**Hand-over after a visit to a control cabinet builder**

The customer joins field wires to cabinet wires in long rows and loses hours to tightening screws. They want a push-in feed-through terminal block: one pole, one wire in at each end. With other buyers we expect 2,000,000 a year. It is a cheap product, bought by the thousand.

**Use**
- Mostly 2.5 mm² wire, solid or ferruled, pushed in by hand. The range is 0.14 to 4 mm² (the 4 mm² gauge is 2.8 × 2.4 mm), stripped 8 to 10 mm, with insulation up to 4.2 mm across.
- Wires are freed with a 0.6 × 3.5 mm screwdriver. A fitter may lean on it with 40 N.
- Wires are moved with the power off. Voltage is checked with a 1 mm probe.

**Fit**
- Snaps on TH 35-7.5 rail (IEC 60715, lips 1 mm thick) and levers off with a screwdriver.
- Pitch along the rail is 5.2 mm, set by our jumpers. Their split pins grip openings of 1.8 × 1.6 mm, in two rows 4.4 mm apart.
- Takes our snap-in marker (foot 6 mm wide) and our end plate (2 mm peg).
- At most 55 mm across the rail and 42 mm above the mounting plate, between the wiring ducts.
- At most 7 g, as full strips are shipped.

**Ratings**
- IEC 60947-7-1: 800 V, 24 A, 8 kV impulse, pollution degree 3, rise of 45 K at most, 300 A for one second.
- Pull on a wire: 50 N at 2.5 mm², 60 N at 4 mm².
- −40 to +100 °C. Insulation to V-0, blue. Finger-safe in a finished row.

**Our means**

The usual plant of a connector maker: turning, stamping and forming, plating, plastics moulding, zinc casting, label printing, automatic assembly and a tool room. Suppliers cover screws, profiles, rubber and electronics.

The designer's answer:

## What 5.2 mm of pitch has to hold

The pitch is the hard limit. A 4 mm² wire brings 4.2 mm of insulation, so only 1 mm is left for walls.

The ratings set the height. An 8 kV impulse at pollution degree 3 asks for 8 mm of clearance. 800 V on a group I plastic asks for 10 mm of creepage. The rail's top is at 7.5 mm, so a conductor that starts above z 17.5 has both by distance alone (z is measured from the back of the rail).

The other load cases are a 60 N pull on a wire, 40 N on the release, 300 A for one second, and a clamp that keeps its force for years at up to 100 °C.

## Four choices that fix the layout

| Question | Chosen | Alternative | Why the alternative loses |
|---|---|---|---|
| Enclosure | One housing, open on one side; the next block or an end plate closes it | Two closed shells | Two 0.6 mm walls leave 4.0 mm, and the 4.2 mm insulation doesn't go in |
| Conductor | Strip lying flat, ends turned up | Strip standing on edge | It offers the wire a 0.9 mm edge, and no face for jumper pins from above |
| Spring's reaction | Taken by a tab on the bar | Taken by a post in the housing | The post stands out from one wall as a cantilever, loaded all its life in warm plastic |
| Release | Captive button with a stop | Blade straight onto the spring | Nothing limits the opening, and the spring has little stress to spare |

From the rail upwards, the bar's underside is at z 17.6, the wire stop at 19.5, the insulation stop at about 28.7 and the housing's top at 36.8. Jumper shafts, marker groove and test hole fit between the two buttons.

## A clamp that closes its force in metal

The spring's clamping leg presses the wire outwards on the bar's upright. Its support leg presses inwards on a tab of the same bar. The bar carries the pair in tension, and the housing only seats the loop.

The strip is 0.27 mm thick and 4.2 mm wide in the loop, with an inside radius of 1.5 mm. It is formed 7° wider than fitted, for preload. I estimate 7.6 N on a 2.5 mm² wire. That force acts 7.9 mm below the top of the loop:

7.6 × 7.9 / (4.2 × 0.27² / 6) = about 1,180 MPa

Full opening raises the stress, so the button's stop matters. The legs narrow to 2.5 and 2 mm where the moment falls, which makes them share the bending. The gripping end slopes at 42°, so a pull on the wire digs the edge in.

## Copper sized by its windows

The bar is 0.9 × 4.4 mm, or 3.96 mm². Beside a 1.6 mm window 2.52 mm² remains, the rated wire's own section. At 300 A that is 119 A/mm².

Over a path of about 47 mm, 0.0175 × 0.047 / 3.96 gives 0.21 mΩ, or 0.12 W at 24 A. The windows add a little. A ridge 0.1 mm high on each upright concentrates the contact pressure opposite the spring's edge, for wires of 1.5 to 4 mm².

## Release with a stop

The button slides 3.1 mm. Its nose pushes the spring's ramp down, then its head lands on a ledge in the channel. About 4 mm² of ledge carries the fitter's 40 N at 10 MPa. A shoulder under the chamber's roof keeps the button in, and the spring returns it.

## A foot that has to bend without breaking

A stiff hook goes under one lip. A catch snaps under the other and must move about 1.2 mm. A solid finger 2.4 mm thick and 6.8 mm long would strain by 1.5 × 2.4 × 1.2 / 6.8² = 9%. I slot it into two webs of about 0.6 mm, the inner one thickening towards the catch. At 0.6 mm the strain is 2.3% if each bends freely. I estimate 2.7% with the real shape, against the 3 to 4% that PA6 stands. The widest rail, 35.3 mm, asks for 1.5 mm and so 3.4%: the webs must get longer unless the grade proves to stand that in the cold. A pocket on the outside takes the screwdriver.

## Pieces and how they are made

At two million a year every shaped piece earns a multi-cavity mould or a progressive die.

| Piece | Count | Material | Process | What it asks of the shape |
|---|---|---|---|---|
| Housing | 1 | PA6 V0, blue | Injection moulding, opening along the width, one slide from the top | 0.6° draft, cored rooms, ejector pads |
| Current bar | 1 | Copper ETP, tinned | Progressive die, tumbling, plating | Bend radius 0.8 mm, webs wider than the strip is thick |
| Leg spring | 2 | Stainless spring steel 301 | Progressive die, loop curled on a mandrel, stress relief | Bends across the grain, gripping edge left sharp |
| Push button | 2 | PA6 V0, orange | Injection moulding along the stroke | Stepped parting that leans at least 4° |
| Rail | 1 | Steel DC01, zinc plated | Bought, cut to length | None |

The rail is the only bought piece. I include 15 mm of it to check the foot; in service it runs under the whole row.

## Everything goes in from the open side or the top

1. Lay the housing open side up.
2. Feed each button down its channel, tilted 10°, and swing its shoulder under the roof.
3. Press the bar sideways into its groove; ribs grip it by 0.04 mm a side.
4. Squeeze each spring, push it over its boss and let its legs out.
5. Cycle both buttons; test continuity and insulation.
6. Hook the block on the rail and rock it down.

## Check against the brief

| Target | Verdict |
|---|---|
| 5.2 mm pitch | Met: the housing is 5.2 mm wide |
| 55 mm across, 42 mm high | Met: 48.5 mm as moulded, about 48.8 on the rail; 37.0 over the buttons |
| 7 g | Estimated 5.6 g; to be weighed |
| 2.5 mm² wire pushed in by hand | To be tested; thin wires may need the button, and the grip on 0.14 mm² is to be tested too |
| 4 mm² gauge, 2.4 mm | Estimated opening 2.58 mm, 2.42 at the worst tolerances; to be tested |
| Insulation up to 4.2 mm | The bore it enters narrows to 4.26 mm; moulding tolerance can use up the 0.06 mm, so first mouldings are to be gauged |
| Stripped 8 to 10 mm | Met at 10 mm: the insulation ends at z 29.5, inside its bore. At 8 mm a 4 mm² wire passes the edge by only 0.5 mm; to be tested |
| 0.6 × 3.5 mm blade, 40 N | Blade fits; ledge at 10 MPa; button to be tested |
| 800 V, 8 kV | Bar to rail 10.1 mm against 10: met as drawn. To the next block's metal 10.1 mm of creepage, estimated; that path must be worked out exactly, voltage test to follow |
| 24 A, rise of 45 K | Estimated 32 K; to be tested |
| 300 A for one second | Bar section matches the wire's; to be tested |
| Pull of 50 and 60 N | Estimated to hold 69 and 74 N if the edge bites; to be tested |
| Rail, snap on and off | Sizes met for 1 mm lips; snapping to be tested |
| Jumper, marker, end plate, probe | Sizes met: windows 1.8 × 1.6 mm at 4.4 mm, groove 6.3 mm, peg hole 2.1 mm, probe slot at least 1.2 mm; the jumper's grip and the probe's contact to be tested |
| −40 to +100 °C, V-0 | V-0 grade chosen; cold snapping and hot clamp force to be tested |
| Finger-safe | Met once the open face is covered: the wire funnels, 5 mm across, and the jumper shafts, 4.0 × 3.9 mm each, keep the 12 mm test finger off the metal |
| Cheap, 2,000,000 a year | Tooled for the volume; not costed |

**Trade-offs and open points**
- The clamp force is below the 10 N I would like. More force in this room costs spring stress.
- At full stroke and the worst tolerances I estimate 1,735 MPa in the spring, against a yield near 1,750. This needs the hardest strip and an early test. It stays open: 1% on an estimate is no margin, and the 4 mm² gauge leaves no stroke to give up, so the loop must grow.
- The test pulls may make the loop yield locally and cost a few per cent of clamp force. What is left must be worked out, and the loop reshaped if the contact then runs too hot.
- A 50 N pull on a lone block tilts the catch and loads its neck to an estimated 47 MPa. Moist PA6 yields at about that. The foot has no stop behind it yet and needs one. A row with end stops is safer.
- On the narrowest rail the catch reaches only 0.9 mm behind the lip.
- Ferrule collars over 4.3 mm stop high in the funnel and need a longer tube. Those for 4 mm² are usually that big, so I must ask the customer whether they use them.

design.py (build123d, millimetres) builds the pieces and their assembly, and ends with product, the parts list, where each made piece names the folder of its shop programs. Its other words: bodies: what moves as one, the first standing still; joins: how the copies of a body hold; joints: a tree, each at 0 in the pose drawn; flexible: thin and springy; stops: copies that meet at the end of a range; springs: their two ends; order: each copy with the way it comes from, and how far; show: about six seconds of the product at work; stands: false if it is held, hung or bolted down; mounted: what a wall, door or bench holds; part_of: the larger machine; limbs: a latch, tab or flap that bends as part of its piece; yearly: how many are made in a year; spec: the ratings, loads, sizes and flows of such a product; turn: leaves its place by turning; tools: tool points with their payload.

FILE: design.py
"""Push-in feed-through terminal block, 2.5 mm2, 800 V, 24 A, on a length of top-hat rail."""
from math import cos, radians, sin, tan

from build123d import *


# Outlines are rows of (x, z) or (x, z, corner radius); those of a clamp are for the right end.
DRAFT = 0.6
PLAY = 0.1  # the least, a side, on what slides

# Rail: IEC 60715 TH 35-7.5
RAIL_W, RAIL_TROUGH, RAIL_H, RAIL_T, RAIL_R = 35, 27, 7.5, 1, 0.8
RAIL_LENGTH = 15

# Block: the open face is y = 0
END_X, WIDTH, BOTTOM, TOP = 48.5 / 2, 5.2, 1.5, 36.8
WALL = 0.7
SKIN = 0.6  # closed side
MID_Y, DEPTH = WIDTH / 2, WIDTH - SKIN
CLAMP_Y = 2.5  # the middle of springs, buttons and wire pockets

# Current bar
BAR_T, BAR_W, BAR_R = 0.9, 4.4, 0.8
BAR_Z, BAR_H, CLAMP_X = 17.6, 9.8, 20
BAR_Y = DEPTH - BAR_W / 2
JUMPER_X, JUMPER_PITCH, WINDOW_L, WINDOW_W = -5, 4.4, 1.8, 1.6  # 2.5 mm2 of copper stay beside a window
TAB_X, TAB_H, TAB_WINDOW_X = 10.75, 3.3, 14.3
TAB_ROOT = TAB_X - BAR_T - BAR_R
RIDGE_Z, RIDGE_L, RIDGE_W, RIDGE_H = 4, 2.4, 1.2, 0.1  # opposite the spring's edge on wires of 1.5 to 4 mm2
NOTCH_Z, NOTCH_L, NOTCH_DEPTH = 8.3, 1.4, 0.4
COIN_X, COIN_L, COIN_W, COIN_DEPTH = 3.4, 2.6, 1.2, 0.2

# Leg spring: both legs leave the loop at LOOP_SLOPE below level
# Strip EN 10151 1.4310 +C1900, stress relieved, yields near 1750 MPa
PIVOT_X, PIVOT_Z = 12.4, 27.9
SPRING_T, SPRING_W, LOOP_R, KINK_R = 0.27, 4.2, 1.5, 1.3  # the loop's rear edge lies on the closed side
LOOP_SLOPE, BACK_SLOPE = 62, 115
NECK, BACK_NECK, HEEL = 2.7, 1.7, 2.4
RAMP, RAMP_SLOPE, LEG_SLOPE = 2.6, 15, 42  # the button bears at 50 degrees at most, and so comes back
BACK_W, KNEE_W = 2.5, 2  # both legs narrow as their moment falls, and so share the loop's work
LEG_W = 2.7  # the clamping leg's end fills the wire pocket
PRELOAD = 7  # degrees by which the loop is formed wider
LOOP_MID, KINK_MID = LOOP_R + SPRING_T / 2, KINK_R + SPRING_T / 2
_loop, _back, _ramp, _leg = map(radians, (LOOP_SLOPE, BACK_SLOPE, RAMP_SLOPE, LEG_SLOPE))
KNEE_X = PIVOT_X + LOOP_MID * sin(_loop) + NECK * cos(_loop) + KINK_MID * (sin(_loop) - sin(_ramp))
KNEE_Z = PIVOT_Z + LOOP_MID * cos(_loop) - NECK * sin(_loop) + KINK_MID * (cos(_loop) - cos(_ramp))
HUMP_X = KNEE_X + RAMP * cos(_ramp) + KINK_MID * (sin(_leg) - sin(_ramp))
LEG = (CLAMP_X - HUMP_X - SPRING_T / 2 * sin(_leg)) / cos(_leg)  # its edge bears on the bar's upright
KINK_X = PIVOT_X - LOOP_MID * sin(_loop) + BACK_NECK * cos(_loop) + KINK_MID * (sin(_back) - sin(_loop))
BACK = (TAB_X + SPRING_T / 2 + KINK_MID * (1 - sin(_back)) - KINK_X) / cos(_back)  # the heel bears on the bar's tab

# Push button
BUTTON_X, HEAD_L, HEAD_W, HEAD_H, HEAD_PROUD = 13.65, 3.9, 3.8, 2.2, 0.2
SHOULDER_Z, STEM_X, CHEEK_X, STROKE = 29, 14.5, 17.05, 3.1
FORK_W, FORK_GAP = 4, 2.95  # the cheeks slide on the wire pocket's walls
BLADE_W, BLADE_DEPTH, DISH_D, FLUTE_R, FLUTE_DEPTH = 0.7, 0.6, 2.2, 2.5, 0.25  # takes a 0.6 x 3.5 blade
NOSE_X, NOSE_R, NOSE_GAP = 16.6, 0.4, 0.2  # at rest the leg bears on the bar, clear of the nose
NOSE_Z = KNEE_Z - (NOSE_X - KNEE_X) * tan(_ramp) + (NOSE_R + SPRING_T / 2) / cos(_ramp) + NOSE_GAP
TIP_Z, STEM_H = 24.1, TOP + HEAD_PROUD - SHOULDER_Z
UNDER_HEAD = [(13.2, TOP - HEAD_H), (14.35, 31), (STEM_X, SHOULDER_Z)]  # leans 4 degrees or more: the mould parts here
BUTTON_RELIEF = [(11, TOP - HEAD_H), *UNDER_HEAD, (15.05, 27.1), (16.4, TIP_Z), (11, TIP_Z)]  # clears the spring's loop and neck
BEVEL_X, BEVEL_Z = 16.4, 28.2  # the shoulder's bevel carries on the wire funnel
TIP_LEAD = [(16.7, TIP_Z), (CHEEK_X, TIP_Z), (CHEEK_X, 24.7)]

# Housing: foot for IEC 60715 TH 35 with lips of 1: recess 35.3, slots from 1.1, a stiff hook and a catch on two tapered webs
# The catch is drawn as moulded: the lip springs it out by 0.2, and it then reaches 1 behind the lip
HOOK_X, HOOK_TIP, CATCH_X, CATCH_TIP, HOOK_Z = RAIL_W / 2, 16, -17.85, -16.3, 6.4
WEDGE_X = -17.2  # a slope in the catch's corner, drawn 0.2 into the lip; a pull seats the lip on the flat, 0.1 lower
WEB_Z = 13.2
LATCH_ROOT, LATCH_TOP, LATCH_SWING = (-18, MID_Y, WEB_Z + WALL / 2), WEB_Z - 0.5, 10.5  # the catch then clears the lip by 0.1
FOOT = [(-END_X, 14.2, 1), (-19.15, 14.2, 1.3), (-19.6, 10.6, 10), (-21, 6, 10), (-21.5, 3.1, 0.4), (-22.9, 3.2, 0.5),
        (-22.9, 4.6), (-22.5, 4.7), (-22.6, 5.8, 0.7), (-24.2, 5.8, 0.8), (-END_X, 1.9, 1), (-18.1, 1.6, 1.5),
        (-17.15, 3.6, 2), (CATCH_TIP, 6.1), (CATCH_TIP, HOOK_Z), (WEDGE_X, HOOK_Z), (CATCH_X, HOOK_Z + WEDGE_X - CATCH_X, 1),
        (-17.1, 11.2, 8), (-16.8, WEB_Z, 0.7), (-15.4, WEB_Z, 0.6), (-16, 8.9, 2), (-16.1, RAIL_H, 0.6), (HOOK_X, RAIL_H),
        (HOOK_X, HOOK_Z), (HOOK_TIP, 6, 0.2), (16.6, 3.6, 6), (17.7, BOTTOM, 1.8), (20.2, BOTTOM, 1.4), (END_X, 8.4, 1)]
FOOT_SLOT = [(-18.65, WEB_Z, 0.5), (-17.7, WEB_Z, 0.5), (-17.65, 11.2, 6), (-19.5, 6.4, 0.8), (-17.4, 4.8, 0.8),
             (-18.35, 2.6, 0.8), (-20.95, 2.7, 0.5), (-20.35, 6, 10), (-18.95, 10.6, 10)]
SHOULDER = [(END_X, 29.5, 0.2), (22.7, 29.2, 0.5), (21.6, 35.6, 0.4), (23.2, 35.8, 0.2), (22.8, TOP, 0.2)]
DECK_Z = 30.8
CROWN = [(9.7, TOP, 0.2), (9.7, 35.2, 0.2), (8.8, 35.2), (8.5, 35.5, 0.2), (7.6, 34.6), (8, 34.3), (8, 33.4),  # marker groove
         (1.7, 33.4), (1.7, 34.3), (2.1, 34.6), (1.2, 35.5, 0.2), (0.9, 35.2), (0, 35.2, 0.2), (0, 35.9), (0.3, 36.2, 0.2),
         (0.1, TOP, 0.2), (-0.3, TOP, 0.2), (-1, 35), (-1, DECK_Z), (-9, DECK_Z), (-9, 35), (-9.5, TOP)]
WAISTS = [(1, 18.7, 26, 0.9, 9), (-1, 20.2, 14.5, 0.7, 5)]  # side, height, radius, depth, grip ribs
GRIP_PITCH, GRIP_RIB = 1.3, 0.6

# Housing: rooms behind the open face
BAR_GRIP = 0.04  # a side, the bar is pressed in
FLOOR_Z, CEILING_Z, SHAFT_Z, POCKET_Z, SHELF_Z = BAR_Z + BAR_GRIP, 18.9, 20.2, 20.7, 16.9
GUIDE_X, INNER_X, APRON_X = CLAMP_X + BAR_T + 2 * PLAY, END_X - WALL, 17.2
BAR_STOP_Z = BAR_Z + BAR_H + 2 * PLAY
CHAMBER = [(0, FLOOR_Z), (INNER_X, FLOOR_Z), (INNER_X, 28), (21.7, 29.4, 0.3), (21.1, 28.4, 0.2), (21.7, 28.1), (21.7, 27.2),
           (22.6, 27.2, 0.4), (22.6, 24.7, 0.4), (21.7, 24.7), (21.7, 19.9), (GUIDE_X, 19.9), (GUIDE_X, 25.4), (21.9, 25.4),
           (21.9, 26.5), (GUIDE_X, 26.5), (GUIDE_X, BAR_STOP_Z), (19.6, BAR_STOP_Z), (19.4, CEILING_Z, 0.3), (16.5, CEILING_Z, 0.3),
           (14, 23.5, 0.2), (14.6, 23.8, 0.2), (16.3, POCKET_Z), (APRON_X, POCKET_Z),
           (APRON_X, 29.5, 0.5), (15.4, 29.9), (10.3, 29.9, 2.2), (10.3, 21.7), (9.6, 21.7),
           (9.6, SHAFT_Z, 0.2), (0, SHAFT_Z)]
APRON_NOTCH = [(17, POCKET_Z), (17.9, POCKET_Z), (17.9, 21.6), (17, 23.1)]  # in the front wall only: the squeezed spring goes in here
MIDDLE_ROOM = [(0.1, 21, 0.4), (1.4, 21), (1.4, 20), (8.8, 20), (8.8, 22.1, 0.4), (9.5, 22.3), (9.5, 28.9, 2.5),
               (10.9, 30.3, 0.3), (10.6, 31, 0.3), (0.1, 31)]
CORNER_ROOM = [(-INNER_X, 18), (-INNER_X, 14.9), (-20.3, 14.9, 0.4), (-20.3, SHELF_Z, 0.4), (-21.7, SHELF_Z, 0.2), (-21.7, 18)]
MIDDLE_RIB = [(5.9, 20), (6.7, 20, 0.4), (6.7, 28.1, 0.2), (6.1, 28.1), (5.9, 27.4)]
BAR_POST = [(0.4, CEILING_Z, 0.3), (1.4, CEILING_Z, 0.3), (1.4, 21), (0.4, 21)]
BOSS_X, BOSS_Z, BOSS_D, BOSS_Y, TAIL_Y = 12.3, 28.15, 2.3, 0.7, 1
RING_D, RING_Y, BOSS_BORE = 1.5, 0.3, 0.8  # thickened round the bore so that it fills
BOSS_TAIL = [(11.6, 27.6), (12.3, 26.2), (12.3, 23), (14.7, 23), (14.5, 23.7), (13, 23.7), (13, 28)]
LEAD_IN = 0.2  # on the ribs and bosses that bar and springs slide onto
GRIP_Z = BAR_Z + BAR_T - BAR_GRIP
SEAT_X = PIVOT_X - LOOP_R - SPRING_T
RIBS = [(1, 20.3, 9.2, 20.9, 3.8), (6.3, 24.9, 9.8, 25.5, 3.8), (6, 27, 6.6, 31.3, 2.7),  # x, z to x, z; y of the crest
        (-23.2, 18.4, -22.1, 19.1, 0.3)]
POST_RIB = (0.6, GRIP_Z, 1.2, 19.4, 1)  # grips the bar's middle
CLAMP_RIBS = [(17.2, GRIP_Z, 18.8, 19.4, 1),  # grips the bar
              (CLAMP_X + BAR_T, 20.1, 21.5, 20.9, 2),  # centres the bar
              (20.1, BAR_Z + BAR_H - BAR_GRIP, 20.8, 27.9, 1),  # takes a pull on the wire
              (19.1, 19.1, CLAMP_X - 2 * PLAY, 27.9, 0.4),  # shuts the wire pocket's sides and lets the bar's ridge pass
              (10.1, 27, SEAT_X, 28.9, 1.6),  # seats the spring's loop
              (15.9, SHOULDER_Z, 17.5, 30.1, 0.6)]  # keeps the button captive
WEB_DEPTH = 2.2  # the same from the closed side
LOWER_ROOM = [(-19.2, SHELF_Z, 0.4), (-19.2, WEB_Z + WALL), (-14.6, WEB_Z + WALL, 1.3), (-15.2, 8.4), (18.3, 8.4, 0.9),
              (18.3, 5.6, 0.6), (17.1, 5.1), (17.4, 3.7, 3), (18.2, 2.3, 1), (19.8, 2.3), (INNER_X, 8.6, 0.5), (INNER_X, SHELF_Z),
              (14.3, SHELF_Z, 0.4), (14.3, 14.4, 0.5), (9.7, 14.4, 0.5), (9.7, SHELF_Z, 0.4), (-1, SHELF_Z, 0.2), (-1, 13.1, 0.4),
              (-9, 13.1, 0.4), (-9, 15), (-9.7, 15), (-9.7, 14.4, 0.2), (-14.3, 14.4, 0.5), (-14.3, SHELF_Z, 0.4)]
PANEL = [(10.3, 15, 0.2), (13.7, 15, 0.2), (13.7, 16.8, 0.2), (10.3, 16.8, 0.2)]
PANEL_DEPTH = 0.4
BACK_ROOM = [(3.6, 31.7), (10.8, 31.7), (10.8, 34.5), (8.7, 34.5), (8.7, 32.7), (3.6, 32.7)]
TEST_GROOVE = [(-11, 35.6, 0.3), (-11, 30.2, 0.5), (-9.6, 28.1, 0.15), (-9.3, 28.5, 0.15), (-9.9, 29.6, 0.5), (-9.9, 35.6, 0.3)]
GROOVES = [(-5.55, 21.9, -4.45, 28.7, 1), (-10.6, 15.8, -0.8, 16.4, PANEL_DEPTH), (-9.2, 14.3, -0.8, 14.9, 0.7),  # x, z to x, z; depth
           (-5.5, 15.9, -4.5, 16.9, 3), (-5.6, 13.7, -4.4, 15, 3)]
PEG_AT, PEG_D, PEG_MOUTH, PEG_BOSS, PEG_DEPTH = (1.7, 31.3), 2.1, 2.8, 3.4, 4  # for the end cover's peg
PAD_D, MARK_D, SMALL_MARK_D, MARK_DEPTH = 1.5, 1.4, 0.9, 0.05  # ejector pads and marks
PADS = [(-15.1, 8.4), (-5, 8.3), (4.5, 8.3), (14.7, 8.3), (-18.7, 14.1), (4.4, 16.4), (17, 16.4), (22.7, 14.8), (22.4, 6.9),
        (19.7, 2.5), (17, 5.3), (-23.4, 15.1), (-22.9, 22.5), (21.9, 23.2), (23.4, 28.3), (-23.4, 28.3), (5.9, 20.7)]
MARKS = [(16.4, 35.7), (-16.4, 35.7), (10.7, 35.7), (-12.2, 35.7), (16.4, 30.9), (-16.4, 30.9), (12.3, 30.9), (-12.3, 30.9),
         (-0.2, 34.3), (6.2, 32), (-5, 29.7), (-9.4, 25.7), (-0.8, 25.7), (-8.6, 22), (-1.4, 22), (-21.2, 2.4), (19.7, 2.5)]
SMALL_MARKS = [(21, 34.8), (-21, 34.8), (-17.1, 5.7), (-23.4, 5.1), (-8.3, 13.7), (-1.7, 13.7), (17.1, 19.5), (-17.1, 19.5)]
WITNESS_MARKS = [(16.9, 21.4, 18, 27.2, MARK_DEPTH), (-18, 21.4, -16.9, 22.6, MARK_DEPTH)]  # of the mould's inserts

# Housing: openings from the top
ENTRY_X, ENTRY_Y, ENTRY_D, CONE_Z, CONE_H, CONE_ANGLE = 18.6, 2.25, 5, 30.5, 1.2, 45
COLLAR_D, COLLAR_Z = 4.3, 28.7  # insulation goes down to here: 8 mm of bare wire pass the spring's edge
ENTRY_SLOT = [(17.3, TOP + 1), (17.3, 31, 0.6), (17.9, 30.4, 0.3), (19.4, 30.4, 0.3), (20, 31, 0.6), (20, TOP + 1)]
CHANNEL_X, CHANNEL_L, CHANNEL_W, CHANNEL_Z = BUTTON_X + PLAY / 2, HEAD_L + 3 * PLAY, 4.25, 29.5  # the head leans on its inner wall
LEDGE_X, LEDGE_Z = 13, TOP - HEAD_H - STROKE  # the button's head lands here
THROAT_X, THROAT_L, THROAT_W, WIRE_STOP_Z = 18.5, 3, 3.1, 19.5  # the wire pocket passes gauge A3 of IEC 60947-1
TEST_X, TEST_L, TEST_W, TEST_Z = -10.5, 2.8, 1.4, 28.2
TEST_RAMP = [(-10.8, 28.1), (-9.7, 28.1), (-9.7, 29.6)]  # the test hole's floor leads a probe onto the left spring
SHAFTS_L, SHAFT_W, SHAFT_R, SHAFT_POST_R = 8.6, 3.9, 0.6, 1.1
SOCKET_L, SOCKET_W, SOCKET_Z = 2, 2.2, 13.9  # room for a jumper's pins under the bar


def outline(rows, both_ends=False):
    """A face through rows, with its mirror image if the block has it at both ends."""
    with BuildSketch() as face:
        with BuildLine():
            FilletPolyline([row[:2] for row in rows], radius=[sum(row[2:]) for row in rows], close=True)
        make_face()
        if both_ends:
            mirror(about=Plane.YZ)
    return face.sketch


def patch(x0, z0, x1, z1, both_ends=False):
    return outline([(x0, z0), (x1, z0), (x1, z1), (x0, z1)], both_ends)


def drafted(sketch, plane, amount):
    """The sketch extruded from the plane, narrowing by the mould's draft."""
    way = plane.z_dir * (1 if amount > 0 else -1)
    with BuildPart() as prism:
        with BuildSketch(plane):
            add(sketch)
        extrude(amount=abs(amount), dir=way)
    neutral = Plane(plane.origin, z_dir=way)
    return [solid.draft(solid.faces() - solid.faces().filter_by(plane), neutral, DRAFT) for solid in prism.solids()]


def across(sketch, y0, y1):
    return drafted(sketch, Plane.XZ.offset(-y0), y0 - y1)


def upright(sketch, z0, z1):
    return drafted(sketch, Plane.XY.offset(z0), z1 - z0)


def led_in(solids):
    """The solids, chamfered toward the open face."""
    return [solid.chamfer(LEAD_IN, None, solid.faces().sort_by(Axis.Y)[0].edges()) for solid in solids]


def rib(x0, z0, x1, z1, crest, both_ends=False):
    with BuildPart() as ribs:
        with BuildSketch(Plane.XZ.offset(-DEPTH)):
            add(patch(x0, z0, x1, z1, both_ends))
        extrude(amount=DEPTH - crest)
    return ribs.solids()


def waists(wall=0):
    """The finger hollows in both ends: ribbed outside, plain a wall further in."""
    with BuildSketch() as hollows:
        for side, z, radius, depth, ribs in WAISTS:
            with Locations(Location((side * (END_X - depth + radius), z), 90 + 90 * side)):
                Circle(radius + wall)
                if not wall:
                    span = (ribs - 1) * GRIP_PITCH / radians(radius)
                    with PolarLocations(radius, ribs, -span / 2, span, endpoint=True):
                        RectangleRounded(GRIP_RIB, GRIP_RIB, GRIP_RIB / 4, rotation=45, mode=Mode.SUBTRACT)
    return hollows.sketch


def room(*faces):
    """A cored room: the faces, less the end walls and the ejector pads."""
    with BuildSketch() as cored:
        add(faces)
        add(waists(WALL), mode=Mode.SUBTRACT)
        with Locations(PADS):
            Circle(PAD_D / 2, mode=Mode.SUBTRACT)
    return cored.sketch


def flutes(length):
    """Hollows both ends of the button's section, or of its channel's, in the open sketch."""
    with GridLocations(length + 2 * (FLUTE_R - FLUTE_DEPTH), 0, 2, 1):
        Circle(FLUTE_R, mode=Mode.SUBTRACT)


def housing_body():
    """The housing's outside, cored from the closed side."""
    with BuildSketch() as side:
        add(outline(FOOT + SHOULDER + CROWN + [(-x, *rest) for x, *rest in reversed(SHOULDER)]))
        add([waists(), outline(FOOT_SLOT)], mode=Mode.SUBTRACT)
    with BuildPart() as body:
        add(across(side.sketch, 0, WIDTH))
        add(across(room(outline(LOWER_ROOM)), WIDTH, WIDTH - WEB_DEPTH), mode=Mode.SUBTRACT)
        add(across(outline(PANEL, True) + outline(BACK_ROOM), WIDTH, PANEL_DEPTH + WALL), mode=Mode.SUBTRACT)
    return body.part


def top_openings():
    """Wire funnels, button channels, test hole and jumper shafts."""
    with BuildSketch() as entries:
        with Locations((ENTRY_X, ENTRY_Y), (-ENTRY_X, ENTRY_Y)):
            Circle(ENTRY_D / 2)
    with BuildSketch() as collars:
        with Locations((ENTRY_X, CLAMP_Y), (-ENTRY_X, CLAMP_Y)):
            Circle(COLLAR_D / 2)
    with BuildSketch() as throats:
        with Locations((THROAT_X, CLAMP_Y), (-THROAT_X, CLAMP_Y)):
            Rectangle(THROAT_L, THROAT_W)
    with BuildSketch() as channels:
        with Locations((CHANNEL_X, CLAMP_Y), (-CHANNEL_X, CLAMP_Y)):
            Rectangle(CHANNEL_L, CHANNEL_W)
            flutes(CHANNEL_L)
    with BuildSketch() as test_hole:
        with Locations((TEST_X, MID_Y)):
            SlotOverall(TEST_L, TEST_W, rotation=90)
    with BuildSketch() as shafts:
        with Locations((JUMPER_X, MID_Y)):
            RectangleRounded(SHAFTS_L, SHAFT_W, SHAFT_R)
            Rectangle(SKIN, WIDTH, mode=Mode.SUBTRACT)
            with GridLocations(0, WIDTH - SKIN, 1, 2):
                Circle(SHAFT_POST_R, mode=Mode.SUBTRACT)
    with BuildSketch() as sockets:
        with Locations((JUMPER_X, BAR_Y)), GridLocations(JUMPER_PITCH, 0, 2, 1):
            Rectangle(SOCKET_L, SOCKET_W)
    with BuildPart() as openings:
        for bores, z0, z1 in ((entries, TOP, CONE_Z), (collars, CONE_Z, COLLAR_Z)):
            add(upright(bores.sketch, z0, z1))
            extrude(openings.faces().group_by(Axis.Z)[0], CONE_H, taper=CONE_ANGLE)
        add(upright(throats.sketch, CONE_Z, WIRE_STOP_Z))
        add(upright(channels.sketch, TOP, CHANNEL_Z))
        add(upright(patch(-LEDGE_X, 0, LEDGE_X, WIDTH), CHANNEL_Z, LEDGE_Z), mode=Mode.SUBTRACT)
        add(upright(test_hole.sketch, TOP, TEST_Z))
        add(across(outline(TEST_RAMP), 0, WIDTH), mode=Mode.SUBTRACT)
        add(upright(shafts.sketch, TOP, CEILING_Z))
        add(upright(sockets.sketch, CEILING_Z, SOCKET_Z))
    return openings.part


def make_housing():
    with BuildSketch() as chambers:
        add(room(outline(CHAMBER, True), outline(MIDDLE_ROOM), outline(CORNER_ROOM)))
        add([outline(MIDDLE_RIB), outline(BAR_POST)], mode=Mode.SUBTRACT)
        with Locations(PEG_AT):
            Circle(PEG_BOSS / 2, mode=Mode.SUBTRACT)
    pins = [(BOSS_X, BOSS_Z), (-BOSS_X, BOSS_Z)]
    with BuildSketch() as bosses:
        with Locations(pins):
            Circle(BOSS_D / 2)
    with BuildPart() as housing:
        add(housing_body())
        add(across(chambers.sketch, 0, DEPTH), mode=Mode.SUBTRACT)
        add(across(room(outline(LOWER_ROOM)), 0, WEB_DEPTH), mode=Mode.SUBTRACT)
        # Hollow spring bosses, each with a tail
        add(led_in(across(bosses.sketch, DEPTH, BOSS_Y)))
        add(across(outline(BOSS_TAIL, True), DEPTH, TAIL_Y))
        with BuildSketch(Plane.XZ.offset(-BOSS_Y)), Locations(pins):
            Circle(RING_D / 2)
        extrude(amount=BOSS_Y - RING_Y)
        with BuildSketch(Plane.XZ), Locations(pins):
            Circle(BOSS_BORE / 2)
        extrude(amount=-MID_Y, mode=Mode.SUBTRACT)
        # Ribs that stiffen the closed side and locate bar, springs and buttons
        for row in RIBS:
            add(rib(*row))
        add(led_in(rib(*POST_RIB)))
        for row in CLAMP_RIBS:
            add(led_in(rib(*row, both_ends=True)))
        add(top_openings(), mode=Mode.SUBTRACT)
        # Slots, grooves and panels in the open face
        add(across(outline(ENTRY_SLOT, True), 0, TAIL_Y), mode=Mode.SUBTRACT)
        add(across(outline(APRON_NOTCH, True), 0, CLAMP_Y), mode=Mode.SUBTRACT)
        add(across(outline(TEST_GROOVE), 0, WALL), mode=Mode.SUBTRACT)
        add(across(outline(PANEL, True), 0, PANEL_DEPTH), mode=Mode.SUBTRACT)
        for *corners, depth in GROOVES + WITNESS_MARKS:
            add(across(patch(*corners), 0, depth), mode=Mode.SUBTRACT)
        with Locations(Plane.XZ), Locations(PEG_AT):
            CounterSinkHole(PEG_D / 2, PEG_MOUTH / 2, PEG_DEPTH)
        with BuildSketch(Plane.XZ):
            with Locations(MARKS):
                Circle(MARK_D / 2)
            with Locations(SMALL_MARKS):
                Circle(SMALL_MARK_D / 2)
        extrude(amount=-MARK_DEPTH, mode=Mode.SUBTRACT)
    return housing.part


def make_push_button():
    """Origin: under the middle of the head, level with the shoulder that keeps the button captive."""
    side = Plane.XZ.shift_origin((-BUTTON_X, 0, -SHOULDER_Z))
    tip = TIP_Z - SHOULDER_Z
    with BuildSketch() as head:
        RectangleRounded(HEAD_L, HEAD_W, FLUTE_DEPTH)
        flutes(HEAD_L)
    with BuildPart() as button:
        add(upright(patch(-HEAD_L / 2, -FORK_W / 2, CHEEK_X - BUTTON_X, FORK_W / 2), 0, tip))
        add(upright(patch(-HEAD_L, -FORK_GAP / 2, HEAD_L, FORK_GAP / 2), tip, 0), mode=Mode.SUBTRACT)
        # Nose between the cheeks
        with BuildSketch(side):
            with Locations((NOSE_X, NOSE_Z)):
                Circle(NOSE_R)
            Polygon((STEM_X, SHOULDER_Z), (NOSE_X - NOSE_R, NOSE_Z), (NOSE_X + NOSE_R, NOSE_Z),
                    (NOSE_X + NOSE_R, SHOULDER_Z), align=None)
        extrude(amount=HEAD_W / 2, both=True)
        add(upright(head.sketch, 0, STEM_H))
        with BuildSketch(side):
            add([outline(BUTTON_RELIEF), outline(TIP_LEAD)])
            Polygon((BEVEL_X, SHOULDER_Z), (CHEEK_X, BEVEL_Z), (CHEEK_X, SHOULDER_Z), align=None)
        extrude(amount=FORK_W, both=True, mode=Mode.SUBTRACT)
        # Slot and dish for the screwdriver
        with BuildSketch(Plane.XZ), Locations((0, STEM_H - BLADE_DEPTH / 2)):
            Trapezoid(BLADE_W + BLADE_DEPTH, BLADE_DEPTH, 60, rotation=180)
        extrude(amount=HEAD_W, both=True, mode=Mode.SUBTRACT)
        with Locations((0, 0, STEM_H - BLADE_DEPTH / 2)):
            Cone((DISH_D - BLADE_DEPTH) / 2, DISH_D / 2, BLADE_DEPTH, mode=Mode.SUBTRACT)
    return button.part


def strip_section(line, end, width):
    """The spring's section at one end of a line of its side view."""
    path = Plane.XZ * line.edge()
    return Face.make_rect(width, SPRING_T, Plane(path @ end, (0, 1, 0), path % end))


def make_leg_spring():
    """Drawn as fitted, its edge on the bar. Origin: the centre of the loop."""
    with BuildLine():
        loop = CenterArc((0, 0), LOOP_MID, 90 - LOOP_SLOPE, 180)
        neck = PolarLine(loop @ 0, NECK, -LOOP_SLOPE)
        knee = JernArc(neck @ 1, neck % 1, KINK_MID, LOOP_SLOPE - RAMP_SLOPE)
        ramp = PolarLine(knee @ 1, RAMP, -RAMP_SLOPE)
        hump = JernArc(ramp @ 1, ramp % 1, KINK_MID, RAMP_SLOPE - LEG_SLOPE)
        leg = PolarLine(hump @ 1, LEG, -LEG_SLOPE)
        back_neck = PolarLine(loop @ 1, BACK_NECK, -LOOP_SLOPE)
        kink = JernArc(back_neck @ 1, back_neck % 1, KINK_MID, LOOP_SLOPE - BACK_SLOPE)
        back = PolarLine(kink @ 1, BACK, -BACK_SLOPE)
        ankle = JernArc(back @ 1, back % 1, KINK_MID, BACK_SLOPE - 90)
        heel = PolarLine(ankle @ 1, HEEL, -90)
    with BuildPart() as spring:
        for lines, width in (([loop], SPRING_W), ([knee], KNEE_W), ([hump, leg], LEG_W), ([kink, back, ankle, heel], BACK_W)):
            sweep(strip_section(lines[0], 0, width), Plane.XZ * Wire([line.edge() for line in lines]))
        # Tapers between the bends
        for line, start, end in ((neck, SPRING_W, KNEE_W), (ramp, KNEE_W, LEG_W), (back_neck, SPRING_W, BACK_W)):
            loft([strip_section(line, 0, start), strip_section(line, 1, end)], ruled=True)
    return spring.part


def turned_up(x0, x1, height):
    """Section of the bar's strip that runs from x0 and turns up with its outer face at x1, at both ends."""
    return outline([(x0, 0), (x1, 0, BAR_R + BAR_T), (x1, height), (x1 - BAR_T, height), (x1 - BAR_T, BAR_T, BAR_R), (x0, BAR_T)], True)


def make_current_bar():
    """Origin: the middle of the underside."""
    with BuildPart() as bar:
        with BuildSketch(Plane.XZ):
            add(turned_up(0, CLAMP_X + BAR_T, BAR_H))
        extrude(amount=BAR_W / 2, both=True)
        # Lanced tabs take the springs' heels
        with BuildSketch(), GridLocations(TAB_ROOT + TAB_WINDOW_X, 0, 2, 1):
            Rectangle(TAB_WINDOW_X - TAB_ROOT, WINDOW_W)
        extrude(amount=BAR_T, mode=Mode.SUBTRACT)
        with BuildSketch(Plane.XZ):
            add(turned_up(0, TAB_X, TAB_H))
        extrude(amount=WINDOW_W / 2, both=True)
        # Jumper windows and the coined field beside them
        with BuildSketch(), Locations((JUMPER_X, 0)), GridLocations(JUMPER_PITCH, 0, 2, 1):
            RectangleRounded(WINDOW_L, WINDOW_W, BAR_T / 2)
        extrude(amount=BAR_T, mode=Mode.SUBTRACT)
        with Locations((COIN_X, 0, BAR_T)):
            Box(COIN_L, COIN_W, 2 * COIN_DEPTH, mode=Mode.SUBTRACT)
        # Edge notches and an embossed ridge on each upright
        with Locations((0, 0, NOTCH_Z)), GridLocations(2 * CLAMP_X + BAR_T, BAR_W, 2, 2):
            Box(2 * BAR_T, 2 * NOTCH_DEPTH, NOTCH_L, mode=Mode.SUBTRACT)
        for side in (1, -1):
            for x, mode in ((CLAMP_X, Mode.ADD), (CLAMP_X + BAR_T, Mode.SUBTRACT)):
                with BuildSketch(Plane((side * x, 0, RIDGE_Z), (0, 1, 0), (-side, 0, 0))):
                    RectangleRounded(RIDGE_L + 2 * RIDGE_H, RIDGE_W + 2 * RIDGE_H, RIDGE_H + RIDGE_W / 4)
                extrude(amount=RIDGE_H, taper=45, mode=mode)
    return bar.part


def make_rail():
    wall = RAIL_TROUGH / 2
    with BuildPart() as rail:
        with BuildSketch(Plane.XZ):
            add(outline([(0, 0), (wall, 0, RAIL_R + RAIL_T), (wall, RAIL_H - RAIL_T, RAIL_R), (RAIL_W / 2, RAIL_H - RAIL_T),
                         (RAIL_W / 2, RAIL_H), (wall - RAIL_T, RAIL_H, RAIL_R + RAIL_T), (wall - RAIL_T, RAIL_T, RAIL_R), (0, RAIL_T)], True))
        extrude(amount=-RAIL_LENGTH)
    return rail.part


if __name__ == "__main__":
    spring, button = make_leg_spring(), make_push_button()
    assembly = Compound(children=[
        Location((0, 0, 0)) * make_housing(),  # Housing-1
        Location((0, BAR_Y, BAR_Z)) * make_current_bar(),  # Current bar-1
        Location((PIVOT_X, CLAMP_Y, PIVOT_Z)) * spring,  # Leg spring-1
        Location((-PIVOT_X, CLAMP_Y, PIVOT_Z), (0, 0, 180)) * spring,  # Leg spring-2
        Location((BUTTON_X, CLAMP_Y, SHOULDER_Z)) * button,  # Push button-1
        Location((-BUTTON_X, CLAMP_Y, SHOULDER_Z), (0, 0, 180)) * button,  # Push button-2
        Location((0, 0, 0)) * make_rail(),  # Rail-1
    ])

ENDS = [(1, "right", 1), (2, "left", -1)]
BUTTON_TILT = 10  # the button goes down its channel tilted, then swings its shoulder under the roof
BUTTON_SHIFT, BUTTON_DROP = 0.15, 1.5  # once its nose is through the channel it moves over, and its head drops in
BLOCK_TILT = 10  # the block is hooked under one lip and rocked down
product = {
    "name": "Push-in feed-through terminal block",
    "yearly": 2000000,
    "pieces": {
        "Housing": {"folder": "housing", "material": "PA6 V0", "finish": "#1a7fb5 plastic"},
        "Current bar": {"folder": "current_bar", "material": "copper ETP", "finish": "tin"},  # half-hard, tin over nickel
        "Leg spring": {"folder": "leg_spring", "material": "stainless spring steel 301", "finish": "stainless steel", "flexible": True},  # 1.4310 +C1900
        "Push button": {"folder": "push_button", "material": "PA6 V0", "finish": "#f5821f plastic"},
        "Rail": {"bought": "DIN rail IEC 60715 TH 35-7.5, unslotted, cut to length", "material": "steel DC01", "finish": "zinc steel"},
    },
    "bodies": {"block": ["Housing-1"], **{f"{end} button": [f"Push button-{n}"] for n, end, _ in ENDS}},
    "joins": [["Current bar-1", "Housing-1", "press"],
              ["Housing-1", "Rail-1", "snap"],  # the sprung foot also grips the lip by friction, and a strip has end stops
              *[[f"Leg spring-{n}", "Housing-1", "snap"] for n, _, _ in ENDS]],  # the leg springs out behind the pocket's wall; the loop only rests on its boss
    "joints": [{"name": f"{end} push", "type": "slide", "on": "block", "moves": f"{end} button",
                "at": [side * BUTTON_X, CLAMP_Y, TOP], "axis": [0, 0, -1], "range": [0, STROKE]} for _, end, side in ENDS],
    "springs": [{"copy": f"Leg spring-{n}", "from": ["block", [side * TAB_X, CLAMP_Y, BAR_Z + TAB_H - BAR_T]],
                 "to": [f"{end} button", [side * NOSE_X, CLAMP_Y, NOSE_Z - NOSE_R]]} for n, end, side in ENDS],
    "limbs": [{"name": "rail latch", "of": "Housing-1", "at": LATCH_ROOT, "axis": [0, 1, 0], "range": [0, LATCH_SWING],
               "box": [[-END_X - 1, -1, 0], [CATCH_TIP + PLAY / 2, WIDTH + 1, LATCH_TOP]]}],  # two webs that bend along their length
    "stops": [{"joint": f"{end} push", "at": at, "between": [f"Push button-{n}", "Housing-1"]} for n, end, _ in ENDS for at in (0, STROKE)],
    "order": [
        {"put": ["Rail-1"]},
        {"group": "terminal", "steps": [
            {"put": ["Housing-1"]},
            *[{"put": [f"Push button-{n}"], "path": [[0, 0, BUTTON_DROP], [-side * BUTTON_SHIFT, 0, 0], [0, 0, 14]],
               "turn": {"at": [side * (BUTTON_X + HEAD_L / 2), CLAMP_Y, TOP - HEAD_H / 2], "axis": [0, side, 0], "angle": BUTTON_TILT}} for n, _, side in ENDS],
            {"put": ["Current bar-1"], "from": [0, -1, 0], "travel": 8},
            {"put": ["Leg spring-1", "Leg spring-2"], "from": [0, -1, 0], "travel": 8}]},  # held squeezed as at full stroke
        {"put": ["@terminal"], "path": [[2, 0, 0], [0, 0, 12]], "turn": {"at": [RAIL_W / 2, MID_Y, RAIL_H - RAIL_T], "axis": [0, 1, 0], "angle": BLOCK_TILT}},
    ],
    "show": [{"move": {"left push": STROKE}, "seconds": 1}, {"move": {"left push": 0}, "seconds": 0.8},
             {"move": {"right push": STROKE}, "seconds": 1}, {"move": {"right push": 0}, "seconds": 0.8},
             {"move": {"rail latch": LATCH_SWING}, "seconds": 1.2}, {"move": {"rail latch": 0}, "seconds": 0.8}],
    "stands": False,
    "mounted": ["Rail-1"],
    "part_of": "terminal strip, whose next block or end cover closes the open face",
    "spec": {"mates": [["Housing-1", "DIN foot"], ["Rail-1", "DIN rail"]],
             "swap": {"pull": [0, 0, 1], "grip": "Housing-1", "release": "rail latch", "live": False, "tools": True},  # rocked off about the stiff hook
             "volts": 800, "amps": 24, "hz": 50, "ka": 0.3, "bil_kv": 8, "watts_lost": 0.77, "ip": 20,  # IP20 only with the open face covered
             "loads": [{"on": "Current bar-1", "newtons": 50, "way": [0, 0, 1], "at": [CLAMP_X, BAR_Y, BAR_Z + RIDGE_Z]}],  # pull on a wire
             "size": [2 * END_X, RAIL_LENGTH, TOP + HEAD_PROUD]},  # with rail and buttons
}
